**Background**

Surgeries and small laboratories spin blood and urine samples a few tubes at a time, on a bench shared with other equipment. They need a small air-cooled benchtop centrifuge that one person can load, set and clean without training. The maker assembles laboratory instruments by hand and buys in its mouldings and sheet metal.

**Goals**

- Take eight round-bottomed 15 ml tubes, 17 x 100 mm, or at least four conical ones, 17 x 120 mm with 22 mm caps.
- Give at least 4,000 x g at the tip of either tube.
- Reach full speed within 40 s, and brake to rest within 40 s.
- Keep the lid locked until the rotor stands, also when the mains fails and against a 50 N pull at its handle. Staff must still be able to free samples by hand after a power cut.
- Close with one hand, with no more than 50 N. The open lid stays up by itself.
- Stop by itself when loaded out of balance.
- Let the rotor come out without tools for steam sterilising at 121 °C. Everything else is wiped with 70% ethanol.
- Keep the contents of eight broken tubes, 120 ml, away from electrical parts.

**Constraints**

- 2,000 a year.
- No more than 310 mm wide, 440 mm deep with the mains plug in, and 270 mm high with the lid shut.
- No more than 9 kg, so that one person can move it.
- 230 V mains, through a detachable cord with an IEC C13 plug.
- Safety to IEC 61010-2-020 for laboratory centrifuges; parts of a burst rotor must stay inside.
- Each mould opens in one straight line and has one side core at most.

# The design

**What 4,000 g does to the machine**

Field is 1.118e-5 x radius in cm x rpm². The inside tip of a conical tube will lie about 82 mm from the axis, and a round tube's bottom at 86. At 6,800 rpm that gives 4,240 and 4,445 x g, so I set the top speed there.

A loaded place weighs about 35 g, centred some 55 mm out. It pulls 0.035 x 0.055 x 712² = about 1,000 N. The loaded rotor stores roughly 600 J, an estimate to be measured. These two figures govern the rotor, the guard and the brake.

**Slanted tubes, and the motor under them**

A swing-out rotor lays the tubes flat. Two 120 mm tubes and a 26 mm hub span 266 mm, which leaves 22 mm a side within the 310 mm limit for buckets, clearance, bowl, guard and case. Fixed pockets at 33 degrees fit a rotor of 92 mm radius, with about 36 mm from there to the outside of the case.

A motor beside the bowl with a belt would lower the machine, but it loads the bearings sideways. The direct stack fits the height limit without it. The motor's top stands 15 mm above the bowl's floor, inside the hollow rotor, and the closed machine is 241 mm high.

Motor and plate stand on three rubber buffers. A magnet on the 4 mm plate passes its sway to a sensor on the main board, which cuts the drive when the signal is too large.

**A rotor that moulds straight and comes apart for cleaning**

Eight slanted pockets moulded in one piece would need eight slanted cores, and the tooling allows one side core. So the rotor is a cone with straight-drawn ribs and saddles, and the pockets are separate sleeves that hang in it on 25 mm collars. The holes for them are cut after moulding.

An aluminium rotor of the same shape would weigh about 2.4 times as much, and stored energy and run-up would grow with it. I use polypropylene with 30% glass, which stands the steriliser. The cone's wall is 4.5 mm. Eight ribs between the pockets, about 3.5 mm thick at the top, keep two opposite tubes from pulling the cone oval, and the saddles keep the sleeves round. The sleeves are plain medical polypropylene with a bore that tapers from 17.5 to 17.2 mm.

Conical tubes stand on small adapters. Their caps come within 22 mm of the axis, where neighbouring places are only 17 mm apart, so 22 mm caps fit in every second place: four tubes.

**Holding it down by hand**

A key or hexagon would have to be lined up at each fitting. Instead, a turned aluminium hub sits on a stainless cone of 25 degrees a side, at any angle. A hand nut at 2 N m clamps with about 2 / (0.2 x 0.008) = 1,250 N. At a friction of 0.1 and a mean radius of 7.5 mm the cone carries 1,250 x 0.1 x 0.0075 / sin 25 = 2.2 N m, against 0.15 from the motor. A slim taper would jam; this one lets go when the nut comes off. The user then lifts the rotor by its 33 mm boss.

**If the rotor bursts**

A rolled ring of 2 mm steel, 110 mm high, surrounds the whole height of the rotor. A ring takes the blow as hoop tension, where a square box of the same sheet would bend at its flats. Four welded legs bolt it to the chassis. It also carries the bowl and the lock, so the lock is tied to steel and not to the plastic case.

**A lid that stays shut without power**

An electromagnet would let go in a power cut with the rotor still turning. A spring-driven hook stays home, and a solenoid is needed only to open it. The hook reaches 3.5 mm across the striker's eye. Six degrees of swing takes it out with about 0.6 mm to spare.

The striker bears directly over the hook's pivot, so pulling the lid cannot turn the hook. A 47 mm disc on its tail balances arm and plunger against knocks. Two switches in series, one for the striker and one for the seated hook, gate the drive. The main board enables the solenoid only after the motor's sensors have been silent for 2 s. A broken sensor lead is silent too, even at full speed, so the board also switches the drive off and checks that the motor's windings give no voltage. A cord to a plug in the floor frees the hook by hand.

Shims of 0.5 mm between liner and striker set its height.

**Lid and hinges**

Two torsion springs carry the lid. At 80 degrees the hinge arms meet the chassis' rear wall, which saves a separate stop. Shell and liner are flame-retardant PC-ABS, with a polycarbonate sight glass trapped between them.

**Air in, spills out**

Air enters under the motor, rises between motor and bowl, and leaves through a channel at the lid's rear. That path is also the way to the motor for a spill, so the bowl has a collar 8 mm high round its opening, and the motor cover overhangs it. Below the collar's top the bowl holds about 190 ml. A silicone gasket seals lid and bowl to the deck. The deck's striker and hinge openings have 2 mm kerbs, and troughs under the hinges drain through the rear wall.

**Case and panel**

The case is one ABS moulding, 3 mm thick, open at the bottom and rear. Its foot tucks in at 14 degrees, so the mould opens 15 degrees forward of upright and needs no side core there. The six side screw holes and the panel's six insert holes are drilled. A polyester foil covers keys and dial and frames two polycarbonate panes over the displays, so the panel can be wiped.

**How the rest is made and bought**

Chassis, lock frame, hinge arms and brackets are laser-cut and bent at a radius of one thickness, with clinched nuts and standoffs where they need threads; this needs no press tools at 2,000 a year. Apart from the foil and the panes, the other plastic parts are injection moulded, and cone, hub, nut and pins are turned. Bought in are the 45 W brushless motor, 24 V 50 W supply, fused C14 inlet, solenoid, switches, displays, buffers and feet. Mains parts sit at the rear between the hinges, under the closed deck and the bowl's floor.

**Order of assembly**

1. Chassis: nuts, feet, supply, inlet and main board.
2. Buffers, then the motor with its cone and plate.
3. Guard ring, lock, bowl and motor cover.
4. Case with its panel, plugged in while raised, lowered, then pushed back so that the spouts enter the rear wall. Then the gasket.
5. Rotor with sleeves, and its nut.
6. Lid, complete with sprung hinges, screwed on through the rear wall. The striker is shimmed with the lid open.

**Check against the brief**

The model doesn't yet have the lid's steel plate, the stronger lid springs that it calls for, or a release plug that needs a tool, with its warning.

- Tubes: met, eight round or four conical.
- 4,000 x g: met, 4,240 at the worse tip.
- Run-up and braking in 40 s: estimated at up to 32 and 27 s; to be tested.
- Lock until the rotor stands: the solenoid's 2 s interlock is to be tested, also with the sensors unplugged. Lock without power, and release by hand: met. But the cord works at any speed, so before release the floor needs a warning to pull it only once the sight glass shows the rotor at rest, and the plug must come out only with a tool, as IEC 61010-2-020 asks. The 50 N pull puts 50 x 288 / 262 = 55 N on the hook and cannot turn it; the strength of tab and lid is to be tested.
- Closing force: estimated at 20 to 40 N; to be tested. The lid staying up is to be tested with the real springs.
- Imbalance cut-out: to be tested. The buffers probably resonate near 900 and 3,300 rpm, and each run to full speed passes both.
- Rotor out without tools: the hand nut needs none, but 2 N m on its smooth 32 mm rim takes 2 / 0.016 = 125 N of friction, and a harder squeeze than that. That staff can manage it isn't shown and is to be tested with them; if it is too much, the cone's spare hold allows a lower torque. Sterilising at 121 °C: materials suit it; repeated cycles to be tested.
- Wiping with 70% ethanol: to be tested on the ABS and polycarbonate parts.
- Spill of 120 ml: met for volume; spray from a turning rotor to be tested.
- Size: met, 274 x 395 x 241 mm with plug.
- Mass: about 8.3 kg without the lid's steel plate, but missed with it. If the plate is 2 mm thick like the guard ring, and 240 x 210 mm to reach striker and hinge arms, it adds 24 x 21 x 0.2 x 7.85 = 790 g. That makes about 9.1 kg, 0.1 kg too much, so plate or chassis must be cut lighter; to be weighed with the plate in.
- Mains and cord: met, 230 V through a C14 inlet.
- Mould limit: met by the slanted pull and the separate sleeves.
- IEC 61010-2-020 and burst: missed so far upward and by the release plug, which comes out without a tool; the rest to be tested. The lid above the rotor is plastic, so upward fragments come first. Before release a steel plate must go into the lid, tied to striker and hinge arms and proved by bursting a rotor. Its thickness has to be worked out, and how it guards the sight glass and the air channel, which both open above the rotor. It needs longer screws too: the striker's reach 5 mm into their inserts, and 2 mm of plate would leave 3. Its weight counts toward the 9 kg and calls for stronger lid springs: 790 g about 145 mm from the hinges adds 0.79 x 9.81 x 0.145 = 1.1 N m with the lid shut.

The thinnest margin is the solenoid. It gives 12 N x 50 mm = 600 N mm, against an estimated 565 with the stiffest gasket and a dry hook. Nose and pivot must be greased. Even so, 6% on an estimate doesn't show that the lid will always open. The torque has to be measured with the coil warm, and if it leaves no more room than this, a stronger solenoid must go in before release.

design.py (build123d, millimetres) builds the pieces and their assembly, and ends with product, the parts list, where each made piece names the folder of its shop programs. Its other words: bodies: what moves as one, the first standing still; joins: how the copies of a body hold; joints: a tree, each at 0 in the pose drawn; after: joints that move first; stops: copies that meet at the end of a range; loops: pins that close a linkage; followers: pushed along until they touch; springs: their two ends; cables: drawn only; order: each copy with the way it comes from, and how far; show: about six seconds of the product at work; along: threaded on before the wire is fixed; yearly: how many are made in a year; spec: the ratings, loads, sizes and flows of such a product; unit: two parts of one bought reducer or screw; harnesses: wires and cables with their ends, holds and runs, cut to length. Part 1 of 2:

FILE: design.py
"""Benchtop centrifuge with an 8 x 15 ml fixed-angle rotor. The rotor turns about the z axis; the panel faces -y."""
import math
from functools import cache

from build123d import *


# Housing
WALL = 3
HEM, BAND, SHOULDER, DECK, RIDGE = 9, 45, 192.5, 200, 226  # heights: lower edge, top of the foot, side, deck, brow
HALF, HALF_Y = 119, -151  # half the width at the lid's front corners
TAPER, DRAFT = 3.1, 0.5  # the sides spread to the rear and downward
BACK_Y, BACK_LEAN = 145, 4
FRONT_Z, FRONT_LEAN, CHIN = 160, 2.5, 7.5  # the front overhangs, and its foot is tucked in
SWEEP_Y, SWEEP = -130, 2.5  # from here the lower edge sweeps up to the front
CORNER = [(120.4, -135), (117.5, -178), (114.5, -197), (107.5, -211), (96, -218.5)]  # plan of a front corner at FRONT_Z
WAVE = [(-73, -223), (-48, -224.5), (-25, -222.5), (0, -218.5), (33, -216), (65, -217.5), (86, -219.5)]  # and between the corners
PULL = 15  # the mould opens this far forward of upright
BOW_Y, BOW_R, BOW_LEAN = -162.5, 670, 22  # bowed joint between brow and lid
STEP = 6  # the deck stands in from the sides
MOUTH_R = 97
KERB = 2  # round the deck's openings, so that spills run off
SIDE_SCREWS = [(-98, 23), (86, 23), (122, 114)]  # y, z

# Panel; places are x and the distance up the slope
PANEL_AT, PANEL_SLOPE = (0, -193.5, 193.5), 51
FOIL, FOIL_TOP, FOIL_MARGIN, EMBOSS = 0.28, 31, 2.8, 0.6
KEY_D, KEY_ROW, KEY_HEIGHT, KEY_TRAVEL, KEY_PLAY = 16, 20.5, 5, 0.25, 0.1
KEYS = [(-82, -KEY_ROW), (-59, -KEY_ROW), (-14, -KEY_ROW), (32, -KEY_ROW), (32, 0), (32, KEY_ROW), (100, 0), (100, KEY_ROW)]
DIAL, DIAL_D = (66, 0), 42
SPEED_AT, SPEED_W, TIME_AT, TIME_W, WINDOW_H = (-75.5, 9), 45, (-14, 9), 29, 23
WINDOWS = [(SPEED_AT, SPEED_W), (TIME_AT, TIME_W)]
PANE, PANE_LAP = 1, 13
PCB = 1.6
LCD_PINS, LCD_PITCH, LCD_HOLE, LCD_PIN_Y = 6, 2.54, 0.9, -WINDOW_H / 2 - 3.3
PANEL_DEPTH = KEY_HEIGHT + KEY_PLAY + FOIL - EMBOSS  # of the board under the panel's face
PANEL_OUTLINE = [(-104, 28), (-104, -12), (-91, -25.5), (91, -25.5), (108, -8), (108, 28)]
PANEL_SCREWS = [(-70.5, -18), (-41, 21), (9, -18), (17, 16), (85, 22), (92, -14)]

# Lid
LID_WALL, LID_GAP, SKIRT, SKIRT_RELIEF = 2.5, 1, 195, 201
CROWN = [(-170, 225.7), (-110, 228), (-59, 231), (0, 235.5), (35, 239), (70, 240.5), (95, 239), (112, 235.5), (135, 227)]  # y, z
LID_BACK, LID_BACK_LEAN = 131, 11
LINER, LINER_RIM = 213, 218.5
LID_FRONT, LID_FRONT_WALL, GUSSETS, GUSSET_W = BOW_Y + 4.3, 2, (48, 89), 11  # a low wall under the front lip, with two gussets below the tab
LID_SCREWS, BOSS = [(-86, -86), (86, -86), (0, -55), (-86, 72), (86, 72)], 8
GLASS_D, GLASS_SEAT, FUNNEL_R = 26, 231, 29
TAB_AT, TAB_R, TAB_SEAT, TAB_RELIEF = (68.5, -160, 212), 29, 221.5, 5
TAB_SCREWS = [(TAB_AT[0] + x, -146.5) for x in (-7, 7)]

# Chassis and hinges
FLOOR, SHEET = 12, 2  # sheet is bent at a radius of one thickness
BASE = FLOOR + SHEET
CLINCH_HOLE, WASHER = 5.4, 0.9  # for self-clinching nuts M4; a spring washer M4
FEET = [(-100, -158), (100, -158), (-112, 118), (112, 118)]
HINGE_X, HINGE_Y, HINGE_Z, LID_OPEN = 100, 120, 186, 80
PIN_D, KNUCKLE_R, ARM_W, BRACKET_W, STOP_RISE = 5, 6, 34, 38.6, 2
PIN_HEAD_D, PIN_HEAD, PIN_GRIP, CLIP_SLOT, PIN_END = 8, 1.5, BRACKET_W + 0.6, 0.8, 2.4
ARM_Y, ARM_L, ARM_SCREWS = 95, 22, (-6, 6)
BRACKET_SCREWS = [(-8, -24), (8, -24)]
COIL_R, COIL_WIRE, COIL_TURNS, COIL_PITCH, COIL_LEGS, COIL_FREE = 5, 1.8, 12, 1.9, (16, 30), 90
TROUGH_W, TROUGH_Y, TROUGH_Z, TROUGH_WALL, SPOUT_W, SPOUT_L = 47, 85, 150, 2.5, 24, 3  # closed troughs under the hinges drain through the rear wall
SUPPLY_AT, SUPPLY_HOLES = (-20, 95, BASE), (74, 62)
INLET_X, INLET_Z = 44, 53  # the mains parts lie between the hinges, under closed deck
EARTH_STUDS, LUG = [(112, 82), (90, 68)], 0.8  # one for the incoming earth alone, one for the supply
FLOOR_TIES, MAINS_TIE, LOCK_TIE = [(78, 2), (60, -66)], (64, 98), (-14, -36)  # bridges for cable ties
BOARD_AT, BOARD_SIZE, BOARD_HOLES = (-20, -133, FLOOR + 6), (124, 110), (114, 100)

# Drive and chamber
BUFFER_R, BUFFER_H, PLATE = 44, 15, 4
MOTOR_Z, MOTOR_D, MOTOR_H, SHAFT_D, SHAFT_L = BASE + BUFFER_H + PLATE, 62, 67, 8, 24
MOTOR_TOP = MOTOR_Z + MOTOR_H
MOTOR_SCREW_R, COVER_SCREW_R, COVER, MAGNET_Y = 20, 22, 2, -90
BOWL_R, BOWL_FLOOR, BOWL_WALL, COLLAR_R = 101, 85, 2.5, 37
GUARD_R, GUARD_TOP, BOWL_TOP, EAR_W = 108, DECK - WALL - 2, 191.5, 20
EARS = PolarLocations(GUARD_R, 4, 45).local_locations
LEG_ANGLES, LEG_W, LEG_SCREW_R, JIG_PIN, JIG_PIN_Z = (25, 155, 205, 335), 24, 95, 4, 98
GASKET_R, GASKET_SQUEEZE = 112, 1.2

# Rotor; the pockets are "tube 15 hole". They take eight round tubes 17 x 100, or four conical ones 17 x 120 on adapters, whose caps need every second place
PLACES, ANGLE, R_MAX, POCKET_D, POCKET_L, POCKET_Z = 8, 33, 86, 17.5, 74, 107
ROTOR_R, ROTOR_WALL, ROTOR_RIM, ROTOR_RIB, RIB_FOOT = 92, 4.5, 93, 3.6, 100
SLEEVE_D, SLEEVE_SEAT, COLLAR_D, BOTTOM_R = 22, POCKET_L - 4, 25, 8.6
SADDLE_R, SADDLE_W, SADDLE_H = 55, 16, 2  # from this radius outward each sleeve lies in a saddle inside the cone
GRIP_D, GRIP_LIP, GATE_D = 33, 2, 22  # the boss that the rotor is lifted by, and the gate that is bored out of its top
HUB_Z, HUB_D, HUB_H, HUB_BORE = 135, 26, 32, 9
CONE_D, CONE_L, CONE_ANGLE, CONE_DROP, STUD_D, STUD_L = 20, 11, 25, 28, 8, 31  # a cone too steep to stick, even dry
RELIEF_D, RELIEF_W, STUD_THREAD, CROSS_PIN, CROSS_PIN_Z = 6.2, 2.5, 13, 3, MOTOR_TOP + SHAFT_L - 8
HUB_GROOVE_Z, HUB_GROOVE_W, HUB_GROOVE_D = 14, 3, 24
NUT_D, NUT_H, NECK_D, NECK_H = 32, 15, 20, 3
TUBE_D, TUBE_L, TUBE_CONE, TUBE_TIP, CAP_D, CAP_H = 16.9, 120, 22, 4, 22, 11
ADAPTER_D, ADAPTER_H, ADAPTER_FLOOR, ADAPTER_FLAT = 17, 20, 1.2, 0.2

# Lock; places are x and z from the hook's pivot
LOCK_Y, PIVOT_Z, HOOK, HOOK_BORE, HOOK_SWING = -142, 143, 2.5, 6.1, 6
CATCH, STRIKER_TIP, LINK_X, CORD_X, ARM_HALF = 39, 34, 50, 74, 4.5
HOOK_STOP, HOOK_NOSE, WEIGHT_AT, WEIGHT_D = (4.4, 26), -2, (-82, -8.5), 47
STRIKER, STRIKER_W, TENON_W, STRIKER_SCREWS = 3, 14, 8, [(-9, LOCK_Y), (9, LOCK_Y)]
SHIM, SHIMS = 0.5, 2  # none to four under each screw set the lock's height, with the lid open
STRIKER_FOOT = LINER - SHIMS * SHIM - STRIKER
STROKE = round(LINK_X * math.tan(math.radians(HOOK_SWING)), 1)
SOLENOID_AXIS, SOLENOID_Z, SOLENOID_L, SOLENOID_HOLES, LOCK_SPRING = 16.8, -38.8 - STROKE, 50, 28, 8 + STROKE
PIVOT_D, PIVOT_FLATS, PIVOT_THREAD, PIVOT_STUD, PIVOT_RELIEF = 5.95, 13, 6, 11, (4.6, 1.6)
PIVOT_SEAT = SOLENOID_AXIS - HOOK / 2 - 0.1
PIVOT_CLIP = PIVOT_SEAT + HOOK + 0.2
LEVER_HINGE, LEVER_FREE, LEVER_SHUT = (-11.5, 8.2), 6.9, 2  # a switch's lever and its slopes
LID_SWITCH_AT, HOOK_SWITCH_AT = (-36, STRIKER_TIP - 10.8), (38, 2 * ARM_HALF + 10)  # in series: lid down and hook home
SWITCH_HOLES, SWITCH_T, SWITCH_RISE = [(-11.1, 5.15), (11.1, -5.15)], 10.3, 12
WEB_HALF, WING_Z, WING_H, WING_SCREWS = 68, 5, 50, (-16, 16)

LOW, HIGH = (Align.CENTER, Align.CENTER, Align.MIN), (Align.CENTER, Align.CENTER, Align.MAX)
FLIP, ACROSS = Rot(180, 0, 0), Rot(0, 90, 0)


def sin(degrees): return math.sin(math.radians(degrees))
def cos(degrees): return math.cos(math.radians(degrees))
def tan(degrees): return math.tan(math.radians(degrees))
def half_width(y, z): return HALF + (y - HALF_Y) * tan(TAPER) + (RIDGE - z) * tan(DRAFT)
def back(z): return BACK_Y - (z - HEM) * tan(BACK_LEAN)
def crown(y): return Spline(CROWN, mode=Mode.PRIVATE).intersect(Axis((y, 0, 0), (0, 1, 0))).vertex().Y


DRAW = Vector(0, -sin(PULL), cos(PULL))
PANEL = Plane(PANEL_AT, (1, 0, 0), (0, -sin(PANEL_SLOPE), cos(PANEL_SLOPE)))
BACK = Plane((0, BACK_Y, HEM), (1, 0, 0), (0, -cos(BACK_LEAN), -sin(BACK_LEAN)))  # the rear wall's outside; z points inward
HEM_FRONT = Plane((0, SWEEP_Y, HEM), (1, 0, 0), (0, sin(SWEEP), cos(SWEEP)))
GATE_LAND = Plane((0, back(DECK - WALL), DECK - WALL), (1, 0, 0), (0, cos(PULL), sin(PULL)))  # the deck's rear edge, along the pull
SPOUT = Plane((0, back(TROUGH_Z) + SPOUT_L, TROUGH_Z), (1, 0, 0), -GATE_LAND.z_dir)  # the spouts' ends; z points inward
POCKET = Location((R_MAX - BOTTOM_R, 0, POCKET_Z), (0, -ANGLE, 0))  # middle of a pocket's round bottom
POCKETS = [Rot(0, 0, 360 / PLACES * k) * POCKET for k in range(PLACES)]
LOCK = Plane((0, LOCK_Y + SOLENOID_AXIS, PIVOT_Z), (1, 0, 0), (0, -1, 0))  # front of the lock frame
HINGES = [Location((x, HINGE_Y, HINGE_Z)) for x in (-HINGE_X, HINGE_X)]
BRACKET_REACH = (back(HINGE_Z) - HINGE_Y) * cos(BACK_LEAN) - SHEET  # from the hinge's axis to the rear wall
BRACKET = Rot(90 + BACK_LEAN, 0, 0) * Pos(0, 0, -BRACKET_REACH)
INLET = Location((INLET_X, back(INLET_Z), INLET_Z), (BACK_LEAN - 90, 0, 90))
BUFFERS = [Pos(BUFFER_R * cos(a), BUFFER_R * sin(a)) for a in (30, 150, 270)]
CONE_BORE_L = MOTOR_TOP + SHAFT_L - HUB_Z + CONE_DROP  # the cone stands on the end of the motor's shaft
WING_REACH = math.sqrt(WEB_HALF ** 2 + (LOCK.origin.Y + 2 * SHEET) ** 2 - (GUARD_R - SHEET) ** 2)  # to where a wing touches the guard ring
WING_ANGLE = math.degrees(math.atan2(WEB_HALF, -LOCK.origin.Y - 2 * SHEET) + math.atan2(WING_REACH, GUARD_R - SHEET))
WING_SEATS = [Rot(0, 0, a) * Location((0, -GUARD_R - SHEET, PIVOT_Z + WING_Z + z), (90, 0, 0)) for a in (-WING_ANGLE, WING_ANGLE) for z in WING_SCREWS]
SIDE_SEATS = [Location(Plane((s * half_width(y, z), y, z), z_dir=(s, -tan(TAPER), tan(DRAFT)))) for s in (-1, 1) for y, z in SIDE_SCREWS]
LEG_SEATS = [Rot(0, 0, a) * Pos(LEG_SCREW_R, 0) for a in LEG_ANGLES]
SWITCH_SEATS = [Pos(at) * Pos(x, s * y) for at, s in ((LID_SWITCH_AT, 1), (HOOK_SWITCH_AT, -1)) for x, y in SWITCH_HOLES]
SOLENOID_SEATS = [Pos(LINK_X, SOLENOID_Z + s * SOLENOID_HOLES / 2) for s in (-1, 1)]
PANEL_SEATS = [Location(PANEL) * Pos(*at, -FOIL) for at in PANEL_SCREWS]
LID_INSERTS = STRIKER_SCREWS + [(s * HINGE_X + x, ARM_Y) for s in (-1, 1) for x in ARM_SCREWS]
WELLS = [(x, y, round(crown(y) - LID_WALL - BOSS, 1)) for x, y in LID_SCREWS]


def grid(at, pitch):
    return [Pos(at) * spot for spot in GridLocations(*pitch, 2, 2).local_locations]


def ring(radius, count, start=0):
    return PolarLocations(radius, count, start).local_locations


def bend(sheet, a, b, angle, thickness=SHEET):
    """A bend on the edge a to b of a sheet whose metal lies left of it, and the plane of the flange beyond."""
    a, b = sheet.from_local_coords(a), sheet.from_local_coords(b)
    edge = Location(Plane((a + b) / 2, a - b, sheet.z_dir))
    centre = 2 * thickness if angle > 0 else -thickness
    with BuildPart() as corner:
        with BuildSketch(Plane.XZ):
            Rectangle((a - b).length, thickness, align=LOW[1:])
        revolve(axis=Axis((0, 0, centre), (math.copysign(1, angle), 0, 0)), revolution_arc=abs(angle))
    return edge * corner.part, Plane(edge * Pos(0, 0, centre) * Rot(angle, 0, 0) * Pos(0, 0, -centre))


def turned(points, radius=0, rounded=()):
    """The outline (r, z) revolved about z, with the listed corners rounded."""
    with BuildPart() as body:
        with BuildSketch(Plane.XZ) as outline:
            Polygon(*points, align=None)
            if rounded:
                fillet([outline.vertices().sort_by_distance((*points[k], 0))[0] for k in rounded], radius)
        revolve(axis=Axis.Z)
    return body.part


# ---------------------------------------------------------------- housing and panel
def plan(z, inset, tuck=0):
    """The housing's outline at a height."""
    points, shift = [(-x, y) for x, y in CORNER] + WAVE + CORNER[::-1], (FRONT_Z - z) * tan(FRONT_LEAN) + tuck
    steps = [sum(math.dist(*pair) for pair in zip(points[:k], points[1:])) for k in range(len(points))]
    spread = half_width(CORNER[0][1] + shift, z) / CORNER[0][0]
    points = [Vector(x * spread, y + shift, z) for x, y in points]
    ends = [Vector(sin(TAPER), -cos(TAPER)), Vector(sin(TAPER), cos(TAPER))]
    outer = Edge.make_spline(points, ends, parameters=steps, scale=False)
    inward = [Vector(0, 0, 1).cross(outer.tangent_at(p)) * inset for p in points]
    front = Edge.make_spline([p + n for p, n in zip(points, inward)], ends, parameters=steps, scale=False)
    rear = [front @ k + Vector(s * tan(TAPER), 1) * (BACK_Y + 20 - (front @ k).Y) for k, s in ((1, 1), (0, -1))]
    return Face(Wire([front, *Wire.make_polygon([front @ 1, *rear, front @ 0], close=False).edges()]))


@cache
def hull(inset):
    with BuildPart() as body:
        loft([plan(HEM, inset, CHIN), plan(BAND, inset), plan(RIDGE + 5, inset)], ruled=True)
    return body.part


def flanks(inset, low, high):
    """A slab between the housing's two sides."""
    with BuildPart() as slab:
        for z in (low, high):
            with BuildSketch(Plane.XY.offset(z)):
                Polygon(*[(s * (half_width(y, z) - inset), y) for s, y in ((-1, -200), (1, -200), (1, 200), (-1, 200))], align=None)
        loft()
    return slab.part


def bow(inset):
    """All that lies behind the brow."""
    return Location((0, BOW_Y, RIDGE), (BOW_LEAN, 0, 0)) * Pos(0, BOW_R, 0) * Cylinder(BOW_R - inset, 500, mode=Mode.PRIVATE)


@cache
def housing_body(inset):
    with BuildPart() as bay:
        with Locations((0, 0, SHOULDER - inset)):
            Box(400, 500, 60, align=LOW)
        add(flanks(STEP + inset, SHOULDER - 10, DECK - inset), mode=Mode.SUBTRACT)
        add(bow(-inset), mode=Mode.INTERSECT)
    with BuildPart() as body:
        with BuildSketch(Plane.YZ) as side:
            chin, top = PANEL.from_local_coords((0, -70, -inset)), RIDGE - inset
            brow = (chin.Y + (top - chin.Z) / tan(PANEL_SLOPE), top)
            Polygon((chin.Y, 0), (200, 0), (200, top), brow, (chin.Y, chin.Z), align=None)
            fillet(side.vertices().sort_by_distance((*brow, 0))[0], 8 - inset)
        extrude(amount=200, both=True)
        add(hull(inset), mode=Mode.INTERSECT)
        add(bay.part, mode=Mode.SUBTRACT)
    return body.part


@cache
def foil_outline(margin):
    with BuildPart() as front:
        add(PANEL.to_local_coords(hull(margin)))
        split(bisect_by=Plane.XY, keep=Keep.BOTTOM)
    with BuildSketch() as outline:
        add(front.faces().filter_by(Plane.XY))
        with Locations((0, FOIL_TOP + FOIL_MARGIN - margin)):
            Rectangle(300, 60, align=LOW[1:], mode=Mode.SUBTRACT)
    return outline.sketch


def panel_openings():
    """The foil's bed, square to the face, and the panes' rebates and the holes under it, in the line of the pull."""
    along = PANEL.to_local_coords(PANEL.origin - DRAW)
    along /= -along.Z
    with BuildPart() as room:
        with BuildSketch():
            add(foil_outline(FOIL_MARGIN))
        extrude(amount=FOIL, dir=(0, 0, -1))
        with Locations((*DIAL, -FOIL)):
            Cone(DIAL_D / 2 + 0.1, DIAL_D / 2 + EMBOSS + 0.1, EMBOSS, align=HIGH)
        with BuildSketch(Plane.XY.offset(-FOIL)):
            for at, width in WINDOWS:
                with Locations(Vector(at) - (0, along.Y * PANE / 2)):
                    Rectangle(width + PANE_LAP + 0.4, WINDOW_H + PANE_LAP + 1.2)
        extrude(amount=PANE * along.length, dir=along.normalized())
        with BuildSketch(Plane.XY.offset(-FOIL)):
            for at, width in WINDOWS:
                with Locations(Vector(at) - (0, along.Y * PANE * 1.5)):
                    Rectangle(width + PANE_LAP - 4, WINDOW_H + PANE_LAP - 5)
            with Locations([(x, y - along.Y * PANE) for x, y in KEYS]):
                Circle(6)
        extrude(amount=(WALL - FOIL) * along.length, dir=along.normalized())
    return Location(PANEL) * room.part


def striker_slot(grow):
    return Pos(0, LOCK_Y + 1) * RectangleRounded(7 + 2 * grow, STRIKER_W + 6 + 2 * grow, 2 + grow, mode=Mode.PRIVATE)


def trough_outline(grow, z):
    """It narrows downward, and runs on past the rear wall."""
    depth = DECK - WALL / 2 - z
    outline = RectangleRounded(TROUGH_W + 2 * (grow - depth * tan(1)), 80, 6 + grow, align=LOW[1:], mode=Mode.PRIVATE)
    return Pos(HINGE_X, TROUGH_Y - grow + depth * tan(PULL + 3)) * outline


@cache
def troughs(grow, top):
    """Their floors fall toward the middle and the rear."""
    with BuildPart() as trough:
        for z in (TROUGH_Z - 10, top):
            with BuildSketch(Plane.XY.offset(z)):
                add(trough_outline(grow, z))
        loft()
        for s in (-1, 1):
            split(bisect_by=Plane(SPOUT.origin + (HINGE_X, 0, -grow), z_dir=(s * tan(10), tan(3), 1)))
        mirror(about=Plane.YZ)
    return trough.part


def deck_openings():
    with BuildPart() as room:
        with BuildSketch(Plane.XY.offset(DECK - WALL / 2)):
            Circle(MOUTH_R)
            add(striker_slot(0))
        extrude(amount=WALL + KERB, dir=DRAW, both=True)
        add(troughs(0, DECK + 2 * KERB))
    return room.part


@cache
def housing_moulding():
    with BuildPart() as spouts:
        with Locations(SPOUT.origin), GridLocations(2 * HINGE_X, 0, 2, 1):
            Box(SPOUT_W, 20, 20)
        split(bisect_by=SPOUT)
    with BuildPart() as trough_walls:
        add(troughs(TROUGH_WALL, DECK - WALL / 3))
        with BuildPart(mode=Mode.SUBTRACT):
            with Locations(BACK.offset(SHEET + 0.3)):
                Box(300, 500, 80, align=HIGH)
            add(spouts.part, mode=Mode.SUBTRACT)
    with BuildPart() as housing:
        add(housing_body(0))
        face = housing.faces().filter_by(PANEL).sort_by(SortBy.AREA)[-1]
        brow = housing.faces().filter_by(GeomType.CYLINDER).sort_by(Axis.Y)[0]
        top = housing.faces().sort_by(Axis.Z)[-1]
        walls = housing.faces().filter_by(GeomType.BSPLINE).edges()
        fillet([edge for edge in face.edges() + brow.edges() + top.edges() if edge in walls], 2)
        with BuildSketch(Plane.XY.offset(DECK - WALL / 2)):
            add([striker_slot(KERB), trough_outline(KERB, DECK)])
            mirror(about=Plane.YZ)
        extrude(amount=(WALL / 2 + KERB) / DRAW.Z, dir=DRAW)
        add(housing_body(WALL), mode=Mode.SUBTRACT)
        split(bisect_by=BACK)
        split(bisect_by=HEM_FRONT)
        split(bisect_by=GATE_LAND, keep=Keep.BOTTOM)
        add(trough_walls.part)
        with Locations(PANEL.offset(0.5 - WALL)):  # bosses for the board's inserts, and a pad under the dial
            rise = PANEL_DEPTH - WALL + 0.5
            with Locations(PANEL_SCREWS):
                Cone(3.9, 3.9 + 0.8 * rise, rise, align=HIGH)
            with Locations(DIAL):
                Cone(DIAL_D / 2 - 2, DIAL_D / 2 - 2 + rise, rise, align=HIGH)
        add([panel_openings(), deck_openings()], mode=Mode.SUBTRACT)
        with BuildPart(mode=Mode.SUBTRACT):  # seam down each side, from the lid's corner
            with Locations(Location((0, -138.3, SHOULDER), (PULL, 0, 0))):
                Box(300, 0.6, 420)
            add(hull(0.4), mode=Mode.SUBTRACT)
            split(bisect_by=Plane.XY.offset(SHOULDER + 0.2), keep=Keep.BOTTOM)
            split(bisect_by=Plane.XY.offset(HEM))
    return housing.part


def make_housing():
    with BuildPart() as housing:
        add(housing_moulding())
        with Locations(SIDE_SEATS):
            CounterSinkHole(2.25, 4.5, 6, 90)
        with Locations(PANEL_SEATS):
            Hole(2, 6)
    return housing.part


def make_panel_foil():
    with BuildPart() as foil:
        with BuildSketch():
            add(foil_outline(FOIL_MARGIN + 0.3))
            for at, width in WINDOWS:
                with Locations(at):
                    RectangleRounded(width, WINDOW_H, 1, mode=Mode.SUBTRACT)
        extrude(amount=FOIL, dir=(0, 0, 1))
        for z, mode in ((FOIL, Mode.ADD), (0, Mode.SUBTRACT)):  # raised keys and the sunken dial
            with Locations([(*at, z) for at in KEYS]):
                Cone(KEY_D / 2, KEY_D / 2 - EMBOSS, EMBOSS, align=LOW, mode=mode)
            with Locations((*DIAL, FOIL - z)):
                Cone(DIAL_D / 2, DIAL_D / 2 + EMBOSS, EMBOSS, align=HIGH, mode=mode)
    return foil.part


def pane(width):
    with BuildPart() as window:
        with BuildSketch():
            RectangleRounded(width + PANE_LAP, WINDOW_H + PANE_LAP, 1)
        extrude(amount=PANE)
    return window.part


def make_speed_pane():
    return pane(SPEED_W)


def make_time_pane():
    return pane(TIME_W)


def make_panel_board():
    with BuildPart() as board:
        with BuildSketch():
            Polygon(*PANEL_OUTLINE, align=None)
            with Locations(PANEL_SCREWS):
                Circle(1.6, mode=Mode.SUBTRACT)
            with Locations([(x, y + LCD_PIN_Y) for (x, y), _ in WINDOWS]), GridLocations(LCD_PITCH, 0, LCD_PINS, 1):
                Circle(LCD_HOLE / 2, mode=Mode.SUBTRACT)
        extrude(amount=PCB)
    return board.part


def make_main_board():
    with BuildPart() as board:
        Box(*BOARD_SIZE, PCB, align=LOW)
        with GridLocations(*BOARD_HOLES, 2, 2):
            Hole(1.6)
    return board.part


# ---------------------------------------------------------------- lid
@cache
def lid_body(inset):
    with BuildPart() as body:
        with BuildSketch(Plane.YZ):
            with BuildLine():
                top = Spline([(y, z - inset) for y, z in CROWN])
                Polyline(top @ 1, (CROWN[-1][0], SKIRT - 2), (CROWN[0][0], SKIRT - 2), top @ 0)
            make_face()
        extrude(amount=150, both=True)
        add(flanks(inset, SKIRT - 5, 250), mode=Mode.INTERSECT)
        split(bisect_by=Plane((0, LID_BACK - inset, SKIRT_RELIEF), z_dir=(0, -cos(LID_BACK_LEAN), -sin(LID_BACK_LEAN))))
    return body.part


def under_skirt():
    with BuildPart() as room:
        with BuildSketch(Plane.YZ):
            Polygon((-300, 150), (300, 150), (300, SKIRT_RELIEF + 4), (127, SKIRT_RELIEF + 4), (125, SKIRT_RELIEF), (104, SKIRT_RELIEF), (99, SKIRT), (-300, SKIRT), align=None)
        extrude(amount=200, both=True)
    return room.part


def make_lid():
    r = BOW_R * cos(BOW_LEAN)
    with BuildPart() as room:
        add(lid_body(LID_WALL))
        with BuildPart(mode=Mode.SUBTRACT):  # the low front wall
            with Locations([(x, BOW_Y, LINER_RIM + 0.5) for x in GUSSETS]):
                Box(GUSSET_W, 30, 20, align=LOW)
            with Locations((0, LID_FRONT + r, LINER_RIM + 0.5)):
                Cone(r, r + 0.4, 20, align=LOW)
                Cone(r - LID_FRONT_WALL, r - LID_FRONT_WALL - 0.4, 20, align=LOW, mode=Mode.SUBTRACT)
    with BuildPart() as bosses:
        with Locations(WELLS):
            Cone(3.5, 3.7, BOSS + 4, align=LOW)
        with Locations([(*at, LINER + WALL) for at in LID_INSERTS]):  # striker and hinges are screwed through the liner into these
            Cone(4.5, 5, 25, align=LOW)
        with Locations((0, 0, GLASS_SEAT)):
            Cone(GLASS_D / 2 + 2.3, GLASS_D / 2 + 2.5, 8, align=LOW)
        with Locations([(*at, TAB_SEAT - 2) for at in TAB_SCREWS]):
            Cone(5.4, 5.6, 8, align=LOW)
        add(lid_body(LID_WALL / 2), mode=Mode.INTERSECT)
    with BuildPart() as lid:
        add(lid_body(0))
        fillet(lid.faces().sort_by(Axis.Z)[-1].edges().group_by(Axis.Y)[1:], 2)
        add(bow(LID_GAP), mode=Mode.INTERSECT)
        add([room.part, under_skirt()], mode=Mode.SUBTRACT)
        add(bosses.part)
        with Locations(WELLS):
            Cylinder(1.4, BOSS + 0.5, align=LOW, mode=Mode.SUBTRACT)
        for x, y in LID_INSERTS:
            with Locations((x, y, LINER + WALL)):
                Cylinder(2.5, 6.5, align=LOW, mode=Mode.SUBTRACT)
                Cone(2.4, 2, round(crown(y)) - LID_WALL - LINER - WALL, align=LOW, mode=Mode.SUBTRACT)
        with Locations((0, 0, GLASS_SEAT)):
            Cone(GLASS_D / 2 + 0.1, GLASS_D / 2 + 0.25, 8, align=LOW, mode=Mode.SUBTRACT)
        with Locations([(*at, TAB_SEAT) for at in TAB_SCREWS]):
            Cone(3.6, 3.75, 8, align=LOW, mode=Mode.SUBTRACT)
            Cylinder(1.9, 5, mode=Mode.SUBTRACT)
    return lid.part


def make_lid_liner():
    front, rear = BOW_Y + 8, LID_BACK - 7.5
    side = lambda y: half_width(y, LINER_RIM) - LID_WALL - 0.8
    channel = [(-48, 0), (48, 0), (43, 5), (-43, 5)]  # air outlet over the gasket
    funnel = GLASS_SEAT - 2 - LINER
    with BuildPart() as liner:
        with BuildSketch(Plane.XY.offset(LINER)) as outline:
            with BuildLine():
                arc = ThreePointArc((-side(front + 11), front + 11), (0, front), (side(front + 11), front + 11))
                Polyline(arc @ 1, (side(rear), rear), (-side(rear), rear), arc @ 0)
            make_face()
        extrude(amount=LINER_RIM - LINER, taper=1)
        with BuildSketch(Plane.XY.offset(LINER + WALL)):
            offset(outline.sketch_local, -2.2)
        extrude(amount=WALL, mode=Mode.SUBTRACT)
        for rise, start, mode in ((WALL, 72, Mode.ADD), (0, 75, Mode.SUBTRACT)):
            with BuildSketch(Plane.XZ.offset(-start)):
                with Locations((0, LINER + rise)):
                    Polygon(*channel, align=None)
            extrude(amount=start - rear - (0 if rise else 1), mode=mode)
        with Locations((0, 0, LINER)):
            Cone(FUNNEL_R + 4, GLASS_D / 2 + 2, funnel, align=LOW)
            Cone(FUNNEL_R, GLASS_D / 2 - 2, funnel, align=LOW, mode=Mode.SUBTRACT)
        for x, y, z in WELLS:
            with Locations((x, y, LINER)):
                Cone(6.6, 6.2, z - LINER, align=LOW)
                Cone(4.3, 3.9, z - LINER - 2, align=LOW, mode=Mode.SUBTRACT)
                Cylinder(1.9, z - LINER, align=LOW, mode=Mode.SUBTRACT)
        with Locations([(*at, LINER + WALL) for at in TAB_SCREWS]):  # the rim clears the heads of the tab's screws
            Box(10, 16, WALL, align=LOW, mode=Mode.SUBTRACT)
        with Locations([(*at, LINER) for at in LID_INSERTS]):
            Cylinder(2.2, WALL, align=LOW, mode=Mode.SUBTRACT)
    return liner.part


def make_sight_glass():
    r = GLASS_D / 2
    return turned([(0, 1.5), (r - 3, 1.5), (r - 2.8, -2), (r + 3, -2), (r + 2.9, 0), (r, 0), (r - 0.1, 4.5), (0, 4.5)], 0.6, (1, 6))


def make_lid_tab():
    x, y, z = TAB_AT
    with BuildPart() as tab:
        with Locations(Location(TAB_AT, (0, 0, -90))):
            Sphere(TAB_R)
        with BuildSketch(Plane.XY.offset(RIDGE + 20)) as outline:  # a hood with a tongue to lift by
            with Locations((x, y + 3)):
                Rectangle(60, 20, align=LOW[1:])
                Ellipse(16, 15)
            fillet(outline.vertices().filter_by_position(Axis.X, x - 20, x + 20).group_by(Axis.Y)[-1], 5)
        extrude(amount=-25, taper=-2, mode=Mode.INTERSECT)
        fillet([edge for edge in tab.faces().filter_by(GeomType.SPHERE).edges() if edge.center().Y < y + 4 and edge.center().Z > RIDGE - 4], 1.5)
        with Locations(Location(TAB_AT, (0, 0, -90))):
            Sphere(TAB_R - WALL, mode=Mode.SUBTRACT)
        add(lid_body(0), mode=Mode.SUBTRACT)
        with BuildPart(mode=Mode.SUBTRACT):  # its feet end at the lid's edge, so that the lid can be pressed past shut
            with Locations((x, y, RIDGE + TAB_RELIEF)):
                Box(80, 40, 20, align=HIGH)
            add(bow(LID_GAP + 0.1), mode=Mode.SUBTRACT)
        with BuildPart():
            with Locations([(*at, TAB_SEAT) for at in TAB_SCREWS]):
                Cone(3.4, 3.6, 16, align=LOW)
            with Locations(Location(TAB_AT, (0, 0, -90))):
                Sphere(TAB_R - 1, mode=Mode.INTERSECT)
        with Locations([(*at, TAB_SEAT) for at in TAB_SCREWS]):
            Cone(1.45, 1.3, 11.5, align=LOW, mode=Mode.SUBTRACT)
    return tab.part


def make_striker():
    """It hangs midway between its foot's screws, so that a pull doesn't pry on them."""
    with BuildPart() as striker:
        with BuildSketch(Plane.YZ) as eye:
            with Locations((LOCK_Y, STRIKER_FOOT)):
                Rectangle(STRIKER_W, STRIKER_FOOT - PIVOT_Z - STRIKER_TIP, align=HIGH[1:])
                Rectangle(TENON_W, STRIKER - 0.3, align=LOW[1:])
            fillet(eye.vertices().group_by(Axis.Y)[0], 1)
            with Locations((LOCK_Y, PIVOT_Z + CATCH)):
                RectangleRounded(7, 17, 1, align=LOW[1:], mode=Mode.SUBTRACT)
        extrude(amount=STRIKER / 2, both=True)
    return striker.part


def make_striker_foot():
    with BuildPart() as foot:
        with BuildSketch(Plane.XY.offset(STRIKER_FOOT)):
            with Locations((0, LOCK_Y)):
                RectangleRounded(30, STRIKER_W + 1, 2)
                Rectangle(STRIKER + 0.2, TENON_W + 0.2, mode=Mode.SUBTRACT)
            with Locations(STRIKER_SCREWS):
                SlotOverall(5.5, 4.5, mode=Mode.SUBTRACT)
        extrude(amount=STRIKER)
    return foot.part


# ---------------------------------------------------------------- hinges, about their axis
def make_hinge_bracket():
    half, height, top = BRACKET_W / 2 - 2 * SHEET, 14, -2
    with BuildPart() as bracket:
        with BuildSketch():
            with Locations((0, top)):
                Rectangle(2 * half, 30, align=HIGH[1:])
            with Locations(BRACKET_SCREWS):
                Circle(CLINCH_HOLE / 2, mode=Mode.SUBTRACT)
        extrude(amount=SHEET)
        for s in (-1, 1):
            corner, ear = bend(Plane.XY, *[(s * half, top - height), (s * half, top)][::s], 90)
            with BuildSketch(ear):
                Rectangle(height, BRACKET_REACH - 2 * SHEET + KNUCKLE_R, align=LOW[1:])
                with Locations((s * (top - height / 2), BRACKET_REACH - 2 * SHEET)):
                    Circle(KNUCKLE_R)
                    Circle(PIN_D / 2 + 0.05, mode=Mode.SUBTRACT)
            extrude(amount=SHEET)
            add(corner)
    return bracket.part


def make_hinge_arm():
    """At full opening the ears' rear edges meet the chassis' rear wall."""
    half, y, rise = ARM_W / 2 - 2 * SHEET, ARM_Y - HINGE_Y, LINER - HINGE_Z
    base, drop = Plane.XY.offset(rise - SHEET), rise - 2 * SHEET
    heel = math.degrees(math.atan2(STOP_RISE, BRACKET_REACH) + math.asin(KNUCKLE_R / math.hypot(STOP_RISE, BRACKET_REACH))) + BACK_LEAN + LID_OPEN
    touch = Vector(sin(heel), -cos(heel)) * KNUCKLE_R
    knee = touch + Vector(cos(heel), sin(heel)) * 12
    with BuildPart() as arm:
        with BuildSketch(base):
            with Locations((0, y)):
                Rectangle(2 * half, ARM_L)
            with Locations([(x, y) for x in ARM_SCREWS]):
                Circle(2.25, mode=Mode.SUBTRACT)
        extrude(amount=SHEET)
        for s in (-1, 1):
            add(bend(base, *[(s * half, y - ARM_L / 2), (s * half, y + ARM_L / 2)][::s], -90)[0])
            with BuildSketch(Plane.YZ.offset(s * (ARM_W - SHEET) / 2)):
                Polygon((y - ARM_L / 2, drop), (y - ARM_L / 2, drop - 5), -touch, touch, knee, (y + ARM_L / 2, drop - 2), (y + ARM_L / 2, drop), align=None)
                Circle(KNUCKLE_R)
                Circle(PIN_D / 2 + 0.05, mode=Mode.SUBTRACT)
            extrude(amount=SHEET / 2, both=True)
    return arm.part


def make_hinge_pin():
    with BuildPart() as pin:
        Cylinder(PIN_D / 2, PIN_GRIP + PIN_END, align=LOW)
        chamfer(pin.edges().sort_by(Axis.Z)[-1], 0.4)
        Cylinder(PIN_HEAD_D / 2, PIN_HEAD, align=HIGH)
        with Locations((0, 0, PIN_GRIP)):  # DIN 6799 groove
            add(sleeve(PIN_D - 1, PIN_D, CLIP_SLOT), mode=Mode.SUBTRACT)
    return pin.part


def leg_angle(length, reach):
    """The slant at which a spring leg's tip just meets a face that is reach from the axis."""
    return math.degrees(math.asin((reach - COIL_WIRE / 2) / math.hypot(length, COIL_R)) - math.atan2(COIL_R, length))


COIL_START = leg_angle(COIL_LEGS[0], BRACKET_REACH - SHEET) + BACK_LEAN  # angles from +y toward +z
COIL_END = 90 - leg_angle(COIL_LEGS[1], LINER - SHEET - HINGE_Z)
COIL_SWEEP = 360 * COIL_TURNS + COIL_END - COIL_START


def spring_path():
    length = COIL_PITCH * COIL_SWEEP / 360
    coil = Plane((-length / 2, 0, 0), (0, cos(COIL_START), sin(COIL_START)), (1, 0, 0)) * Helix(COIL_PITCH, length, COIL_R, mode=Mode.PRIVATE)
    return coil, *(coil @ k + Vector(0, (coil % k).Y, (coil % k).Z).normalized() * leg for k, leg in ((0, -COIL_LEGS[0]), (1, COIL_LEGS[1])))


def make_hinge_spring():
    coil, *tips = spring_path()
    with BuildPart() as spring:
        with BuildSketch(Plane.YZ):
            Circle(COIL_R + COIL_WIRE / 2 + 0.05)
            Circle(COIL_R - COIL_WIRE / 2 - 0.05, mode=Mode.SUBTRACT)
        extrude(amount=(coil @ 1).X + COIL_WIRE / 2 + 0.05, both=True)
        for end, tip, length in zip((coil @ 0, coil @ 1), tips, COIL_LEGS):
            with Locations(Plane(end, z_dir=tip - end)):
                Cylinder(COIL_WIRE / 2, length, align=LOW)
    return spring.part


# ---------------------------------------------------------------- chassis, guard and lock
def make_chassis():
    def edge(y, z, angle):  # where a bend starts, for its flange to lie on the housing's side
        return half_width(y, z) - WALL - 0.05 - 2 * SHEET * tan(angle / 2)

    floor, upright, side, cheek = Plane.XY.offset(FLOOR), 90 + BACK_LEAN, 90 + DRAFT, 90 + TAPER
    rear = back(FLOOR) - 2 * SHEET * tan(upright / 2)
    rim = [(edge(y, FLOOR, side), y) for y in (-106, 100, rear)]
    right = [(99, -197), (111, -182), (114.5, -160), *rim]
    corner, wall = bend(floor, rim[2], (-rim[2][0], rear), upright)
    foot = wall.origin.Z
    up = [(edge(back(z), z, cheek), (z - foot) / cos(BACK_LEAN)) for z in (foot + 6, SHOULDER - WALL - 1)]
    top = (DECK - WALL - 0.3 - foot) / cos(BACK_LEAN)
    notch, near, far = wall.to_local_coords((HINGES[0] * BRACKET).position).Y + STOP_RISE, HINGE_X - ARM_W / 2 - 1, HINGE_X + ARM_W / 2 + 1
    upward = [(rim[2][0], 0), *up, (far + 6, up[1][1]), (far + 6, top), (far, top), (far, notch), (near, notch), (near, top)]
    with BuildPart() as chassis:
        add(corner)
        with BuildSketch(floor):
            Polygon(*right, *[(-x, y) for x, y in right[::-1]], align=None)
            for spots, d in ((FEET, CLINCH_HOLE), (LEG_SEATS, CLINCH_HOLE), (BUFFERS, 4.4), (EARTH_STUDS, 4), ([(CORD_X, LOCK_Y)], 8),
                             (grid(SUPPLY_AT[:2], SUPPLY_HOLES), 3.4), (grid(BOARD_AT[:2], BOARD_HOLES), 4.2)):
                with Locations(spots):
                    Circle(d / 2, mode=Mode.SUBTRACT)
            with Locations(*FLOOR_TIES, Location(MAINS_TIE, 90)), GridLocations(8, 0, 2, 1):
                SlotOverall(7, 3, rotation=90, mode=Mode.SUBTRACT)
            with GridLocations(9, 0, 7, 1):  # air inlet under the motor
                SlotOverall(56, 4, rotation=90, mode=Mode.SUBTRACT)
        with BuildSketch(wall):
            Polygon(*upward, *[(-x, y) for x, y in upward[::-1]], align=None)
            with Locations([wall.to_local_coords((hinge * BRACKET * Pos(*at, -SHEET)).position) for hinge in HINGES for at in BRACKET_SCREWS]):
                Circle(2.25, mode=Mode.SUBTRACT)
            with Locations(wall.to_local_coords(INLET.position)):
                RectangleRounded(47.5, 27.5, 1, mode=Mode.SUBTRACT)  # IEC 60320 C14 inlet with switch
            with Locations(wall.to_local_coords(SPOUT.origin)), GridLocations(2 * HINGE_X, 0, 2, 1):
                RectangleRounded(SPOUT_W + 3, 8, 1, mode=Mode.SUBTRACT)
            with Locations((SUPPLY_AT[0] - 8, 38)), GridLocations(9, 0, 9, 1):  # vents behind the supply
                SlotOverall(30, 3, rotation=90, mode=Mode.SUBTRACT)
        extrude(amount=SHEET)
        for s in (-1, 1):
            for sheet, ends, angle, height in ((floor, rim[:2], side, 16), (wall, up, cheek, 19)):
                corner, flange = bend(sheet, *[(s * x, y) for x, y in ends][::s], angle)
                with BuildSketch(flange):
                    Rectangle(math.dist(*ends), height, align=LOW[1:])
                extrude(amount=SHEET)
                add(corner)
        with Locations(SIDE_SEATS):
            Hole(CLINCH_HOLE / 2, 8)
    return chassis.part


def make_guard_ring():
    with BuildPart() as guard:
        with BuildSketch(Plane.XY.offset(BOWL_FLOOR)):
            Circle(GUARD_R)
            Circle(GUARD_R - SHEET, mode=Mode.SUBTRACT)
        extrude(amount=GUARD_TOP - BOWL_FLOOR)
        with Locations(WING_SEATS):
            Hole(CLINCH_HOLE / 2, 6)
        with Locations([Rot(0, 0, a) * Pos(GUARD_R, 0, JIG_PIN_Z) * ACROSS for a in LEG_ANGLES]):  # a pin through ring and leg sets the height for welding
            Hole(JIG_PIN / 2, 6)
        with Locations((0, 0, BOWL_TOP - BOWL_WALL)), Locations(EARS):
            Box(10, EAR_W + 0.6, 10, align=LOW, mode=Mode.SUBTRACT)
    return guard.part


def make_guard_leg():
    heel = GUARD_R - SHEET
    corner, upright = bend(Plane.XY, (heel, -LEG_W / 2), (heel, LEG_W / 2), 90)
    with BuildPart() as leg:
        with BuildSketch():
            with Locations((heel, 0)):
                Rectangle(heel - LEG_SCREW_R + 8, LEG_W, align=(Align.MAX, Align.CENTER))
            with Locations((LEG_SCREW_R, 0)):
                Circle(2.5, mode=Mode.SUBTRACT)
        with BuildSketch(upright):
            Rectangle(LEG_W, BOWL_FLOOR + 25 - BASE - 2 * SHEET, align=LOW[1:])
            with Locations((0, JIG_PIN_Z - BASE - 2 * SHEET)):
                Circle(JIG_PIN / 2, mode=Mode.SUBTRACT)
        extrude(amount=SHEET)
        add(corner)
    return leg.part


def make_lock_frame():
    web, top = Plane.XY.offset(-SHEET), WING_Z + WING_H / 2
    with BuildPart() as frame:
        with BuildSketch(web) as outline:
            Polygon((-WEB_HALF, top + 6), (-WEB_HALF, -36), (-44, -70), (WEB_HALF, -70), (WEB_HALF, top + 6), align=None)
            fillet(outline.vertices().group_by(Axis.Y)[0], 3)
            for spots, d in (([(0, 0)], PIVOT_THREAD + 0.2), ([HOOK_STOP], 4.2), (SOLENOID_SEATS, 4.4), (SWITCH_SEATS, 4.2)):
                with Locations(spots):
                    Circle(d / 2, mode=Mode.SUBTRACT)
            with Locations(LOCK_TIE), GridLocations(8, 0, 2, 1):
                SlotOverall(7, 3, rotation=90, mode=Mode.SUBTRACT)
        extrude(amount=SHEET)
        for s in (-1, 1):
            corner, wing = bend(web, *[(s * WEB_HALF, top - WING_H), (s * WEB_HALF, top)][::s], -WING_ANGLE)
            with BuildSketch(wing) as outline:
                Rectangle(WING_H, WING_REACH + 9, align=LOW[1:])
                fillet(outline.vertices().group_by(Axis.Y)[-1], 3)
                with Locations([(z, WING_REACH) for z in WING_SCREWS]):  # slotted along the wing only, so that the lock can't slip upward
                    SlotOverall(6, 4.5, rotation=90, mode=Mode.SUBTRACT)
            extrude(amount=SHEET)
            add(corner)
    return frame.part


def make_lock_hook():
    """The hand presses the lid home, and the striker then bears right over the pivot, so that a pull can't turn the hook.
    The disc on its tail balances arm and plunger, so that a knock can't either. Nose and pivot are greased."""
    under, high = CATCH + 0.1, 2 * ARM_HALF
    with BuildPart() as hook:
        with BuildSketch() as outline:
            Polygon((0, 0), (CORD_X, 0), (CORD_X, high), (16, high), (16, under + 6), (11, under + 11.5), (5, under + 11.5),
                    (HOOK_NOSE, under + 1.5), (HOOK_NOSE, under + 0.4), (HOOK_NOSE + 0.6, under), (6.5, under), (6.5, 12), (0, ARM_HALF), align=None)
            fillet([outline.vertices().sort_by_distance(at)[0] for at in ((16, high, 0), (6.5, under, 0), (16, under + 6, 0))], 2)
            Circle(8)
            add(SlotCenterPoint(Vector(WEIGHT_AT) / 2, WEIGHT_AT, 2 * ARM_HALF, mode=Mode.PRIVATE))
            with Locations(WEIGHT_AT):
                Circle(WEIGHT_D / 2)
            Circle(HOOK_BORE / 2, mode=Mode.SUBTRACT)
            with Locations((LINK_X, 0)):
                SlotOverall(2 * ARM_HALF + 1.4, 2 * ARM_HALF)
                SlotOverall(5.6, 4.2, mode=Mode.SUBTRACT)
            with Locations((CORD_X, ARM_HALF)):
                Circle(ARM_HALF)
                Circle(1.5, mode=Mode.SUBTRACT)  # for the release cord
        extrude(amount=HOOK / 2, both=True)
    return hook.part


def make_hook_pivot():
    with BuildPart() as pivot:
        Cylinder(PIVOT_THREAD / 2, PIVOT_STUD, align=HIGH)
        chamfer(pivot.edges().sort_by(Axis.Z)[0], 0.5)
        add(FLIP * sleeve(PIVOT_RELIEF[0], PIVOT_THREAD, PIVOT_RELIEF[1]), mode=Mode.SUBTRACT)
        with BuildSketch():  # a spanner holds it while its nut is tightened
            RegularPolygon(PIVOT_FLATS / 2, 6, major_radius=False)
        extrude(amount=PIVOT_SEAT)
        Cylinder(PIVOT_D / 2, PIVOT_CLIP + PIN_END, align=LOW)
        chamfer(pivot.edges().sort_by(Axis.Z)[-1], 0.4)
        with Locations((0, 0, PIVOT_CLIP)):  # DIN 6799 groove
            add(sleeve(round(PIVOT_D) - 1, PIVOT_D, CLIP_SLOT), mode=Mode.SUBTRACT)
    return pivot.part


def make_lock_spring():
    return sleeve(12.8, 14, LOCK_SPRING)


# ---------------------------------------------------------------- chamber, drive and rotor
def make_bowl():
    """Its rim centres it in the guard ring, its ears lie in the ring's notches, and the gasket presses it down."""
    top, low, w, rim = BOWL_TOP, BOWL_FLOOR, BOWL_WALL, GUARD_R - SHEET - 0.4
    r = BOWL_R - (top - low) * tan(1)
    with BuildPart() as bowl:
        with BuildSketch(Plane.XZ) as outline:
            Polygon((COLLAR_R, low - w), (r + w, low - w), (BOWL_R + w, top - w), (rim, top - w), (rim, top), (BOWL_R, top), (r, low),
                    (COLLAR_R + w + 0.2, low), (COLLAR_R + w, low + 8), (COLLAR_R + 0.2, low + 8), align=None)
            for at, radius in (((r + w, low - w), 12 + w), ((r, low), 12), ((COLLAR_R + w, low), 1.5), ((BOWL_R + w, top - w), 1)):
                fillet(outline.vertices().sort_by_distance((*at, 0))[0], radius)
        revolve(axis=Axis.Z)
        with Locations((0, 0, top)), Locations(EARS):
            Box(4, EAR_W, w, align=(Align.MAX, Align.CENTER, Align.MAX))
    return bowl.part


def make_gasket():
    """60 Shore A. A groove grips the deck's edge; the lid and the bowl's rim each bend a slanted lip, which is drawn free"""
    bore, under, top, lip, low = MOUTH_R - 2.4, DECK - WALL, DECK + 10, LINER + GASKET_SQUEEZE, BOWL_TOP - GASKET_SQUEEZE
    with BuildPart() as gasket:
        with BuildSketch(Plane.XZ):
            with BuildLine():
                Polyline((bore + 4.6, lip), (bore, top - 0.4), (bore, under - 2.4), (BOWL_R - 2, under - 2.4), (BOWL_R + 2.4, low), (BOWL_R + 3, low + 0.6),
                         (BOWL_R, under - 2.4), (BOWL_R, under), (MOUTH_R, under), (MOUTH_R, DECK), (MOUTH_R + 1.5, DECK), (MOUTH_R + 0.4, top - 4), (MOUTH_R + 1.6, top - 2.4), (GASKET_R - 10, top - 2.4))
                RadiusArc((GASKET_R - 10, top - 2.4), (GASKET_R - 2.4, DECK), 7.6)
                Line((GASKET_R - 2.4, DECK), (GASKET_R, DECK))
                RadiusArc((GASKET_R, DECK), (GASKET_R - 10, top), -10)
                Polyline((GASKET_R - 10, top), (bore + 2.4, top), (bore + 5.2, lip - 0.6), (bore + 4.6, lip))
            make_face()
        revolve(axis=Axis.Z)
    return gasket.part


def make_motor_plate():
    with BuildPart() as plate:
        with BuildSketch() as outline:
            Circle(42)
            with PolarLocations(BUFFER_R / 2, 3, 30):
                SlotCenterToCenter(BUFFER_R, 20)
            with Locations((0, MAGNET_Y / 2)):
                SlotCenterToCenter(-MAGNET_Y, 14, rotation=90)
            for spots, d in ((BUFFERS, 4.4), (ring(MOTOR_SCREW_R, 4, 45), 4.5)):
                with Locations(spots):
                    Circle(d / 2, mode=Mode.SUBTRACT)
        extrude(amount=PLATE)
    return plate.part

def make_motor_cover():
    with BuildPart() as cover:
        add(turned([(11, 0), (COLLAR_R + 4, 0), (COLLAR_R + 8, -9), (COLLAR_R + 10.2, -9), (COLLAR_R + 5.3, COVER),
                    (13, COVER), (12.6, COVER + 3.5), (11.1, COVER + 3.5)], 3, (1, 4)))  # the collar keeps spills from the motor's bearing
        with PolarLocations(COVER_SCREW_R, 3):
            Hole(1.7)
    return cover.part


def make_drive_cone():
    """It drives the rotor by friction, so the hub seats at any angle."""
    r, top = CONE_D / 2, CONE_L + STUD_L
    with BuildPart() as cone:
        add(turned([(0, -CONE_DROP), (r, -CONE_DROP), (r, 0), (r - CONE_L * tan(CONE_ANGLE), CONE_L), (STUD_D / 2, CONE_L), (STUD_D / 2, top), (0, top)]))
        chamfer(cone.edges().sort_by(Axis.Z)[-1], (STUD_D - RELIEF_D) / 2)
        with Locations((0, 0, top - STUD_THREAD - RELIEF_W)):
            add(sleeve(RELIEF_D, STUD_D, RELIEF_W), mode=Mode.SUBTRACT)
        with Locations((0, 0, -CONE_DROP)):
            Cylinder(SHAFT_D / 2, CONE_BORE_L, align=LOW, mode=Mode.SUBTRACT)
        with Locations(Location((0, 0, CROSS_PIN_Z - HUB_Z), (0, 90, 0))):
            Hole(CROSS_PIN / 2)
    return cone.part


def make_rotor_hub():
    r, mouth = HUB_D / 2, CONE_D / 2
    with BuildPart() as hub:
        add(turned([(mouth, 0), (r, 0), (r, HUB_H), (HUB_BORE / 2, HUB_H), (HUB_BORE / 2, (mouth - HUB_BORE / 2) / tan(CONE_ANGLE))]))
        with Locations((0, 0, HUB_GROOVE_Z)):  # the plastic keys into this groove and the knurl above it
            add(sleeve(HUB_GROOVE_D, HUB_D, HUB_GROOVE_W), mode=Mode.SUBTRACT)
    return hub.part


def rotor_body(inset):
    """A cone that backs the sleeves from end to end, dished square to their mouths."""
    out, middle = SLEEVE_D / 2 + 0.05 + ROTOR_WALL - inset, HUB_D / 2 + 1
    knee, shoulder = ((POCKET * Pos(out, 0, z)).position for z in (0, SLEEVE_SEAT - inset))
    waist, floor = (POCKET.position.X + out * cos(2), POCKET_Z + out * sin(2)), shoulder.Z - (shoulder.X - middle) * tan(ANGLE)
    with BuildPart() as body:
        with BuildSketch(Plane.XZ):
            with BuildLine():
                Polyline((knee.X, knee.Z), (shoulder.X, shoulder.Z), (middle, floor), (0, floor), (0, ROTOR_RIM), (waist[0] + (waist[1] - ROTOR_RIM) * tan(2), ROTOR_RIM), waist)
                RadiusArc(waist, (knee.X, knee.Z), -out)
            make_face()
        revolve(axis=Axis.Z)
    return body.part


def rotor_moulding():
    top = HUB_Z + HUB_H + GRIP_LIP
    with BuildPart() as ribs:  # between the pockets, so that two tubes alone don't pull it oval
        with BuildSketch(Plane.XY.offset(top + 5)), PolarLocations(0, PLACES // 2, 180 / PLACES, 180):
            Rectangle(200, ROTOR_RIB)
        extrude(amount=RIB_FOOT - top - 5, taper=0.5)
        with Locations((0, 0, RIB_FOOT)):
            Cone(R_MAX - 12, HUB_D / 2, HUB_Z + 5 - RIB_FOOT, align=LOW, mode=Mode.SUBTRACT)
    with BuildPart() as saddles:  # so that the load doesn't press the sleeves oval
        with BuildSketch(Plane.XY.offset(POCKET_Z)), PolarLocations(SADDLE_R, PLACES):
            Rectangle(ROTOR_R - SADDLE_R, SADDLE_W, align=(Align.MIN, Align.CENTER))
        extrude(amount=SLEEVE_SEAT, taper=-0.5)
        add(rotor_body(ROTOR_WALL + SADDLE_H), mode=Mode.SUBTRACT)
        with Locations(POCKETS):
            Cylinder(SLEEVE_D / 2, POCKET_L, align=LOW, mode=Mode.SUBTRACT)
            Sphere(SLEEVE_D / 2, arc_size2=0, align=HIGH, mode=Mode.SUBTRACT)
    with BuildPart() as rotor:
        add(rotor_body(0))
        fillet(rotor.edges().filter_by(GeomType.CIRCLE).sort_by(Axis.Z)[-1], 1.5)
        with Locations((0, 0, ROTOR_RIM)):  # the skirt passes the gasket
            Cone(ROTOR_R, ROTOR_R - 100 * tan(1), 100, align=LOW, mode=Mode.INTERSECT)
        with Locations([at * Pos(0, 0, SLEEVE_SEAT) for at in POCKETS]):  # flat seats for the sleeves' collars
            Cone(COLLAR_D / 2 + 0.2, COLLAR_D / 2 + 1.7, 1.5, rotation=(0, 0, 90), align=LOW, mode=Mode.SUBTRACT)
        add(rotor_body(ROTOR_WALL) - ribs.part - saddles.part, mode=Mode.SUBTRACT)
        add(turned([(0, HUB_Z + 2), (GRIP_D / 2, HUB_Z + 2), (GRIP_D / 2 + 0.3, HUB_Z + HUB_GROOVE_Z), (GRIP_D / 2, top), (0, top)], 1.5, (3,)))
        with Locations((0, 0, HUB_Z)):
            add(make_rotor_hub(), mode=Mode.SUBTRACT)
            Cylinder(GATE_D / 2, HUB_H, align=LOW, mode=Mode.SUBTRACT)
    return rotor.part


def make_rotor():
    with BuildPart() as rotor:
        add(rotor_moulding())
        with Locations([at * Pos(0, 0, SLEEVE_SEAT) for at in POCKETS]):
            Hole(SLEEVE_D / 2, 8)
        with Locations((0, 0, HUB_Z + HUB_H)):
            Cylinder(GATE_D / 2, GRIP_LIP, align=LOW, mode=Mode.SUBTRACT)
    return rotor.part
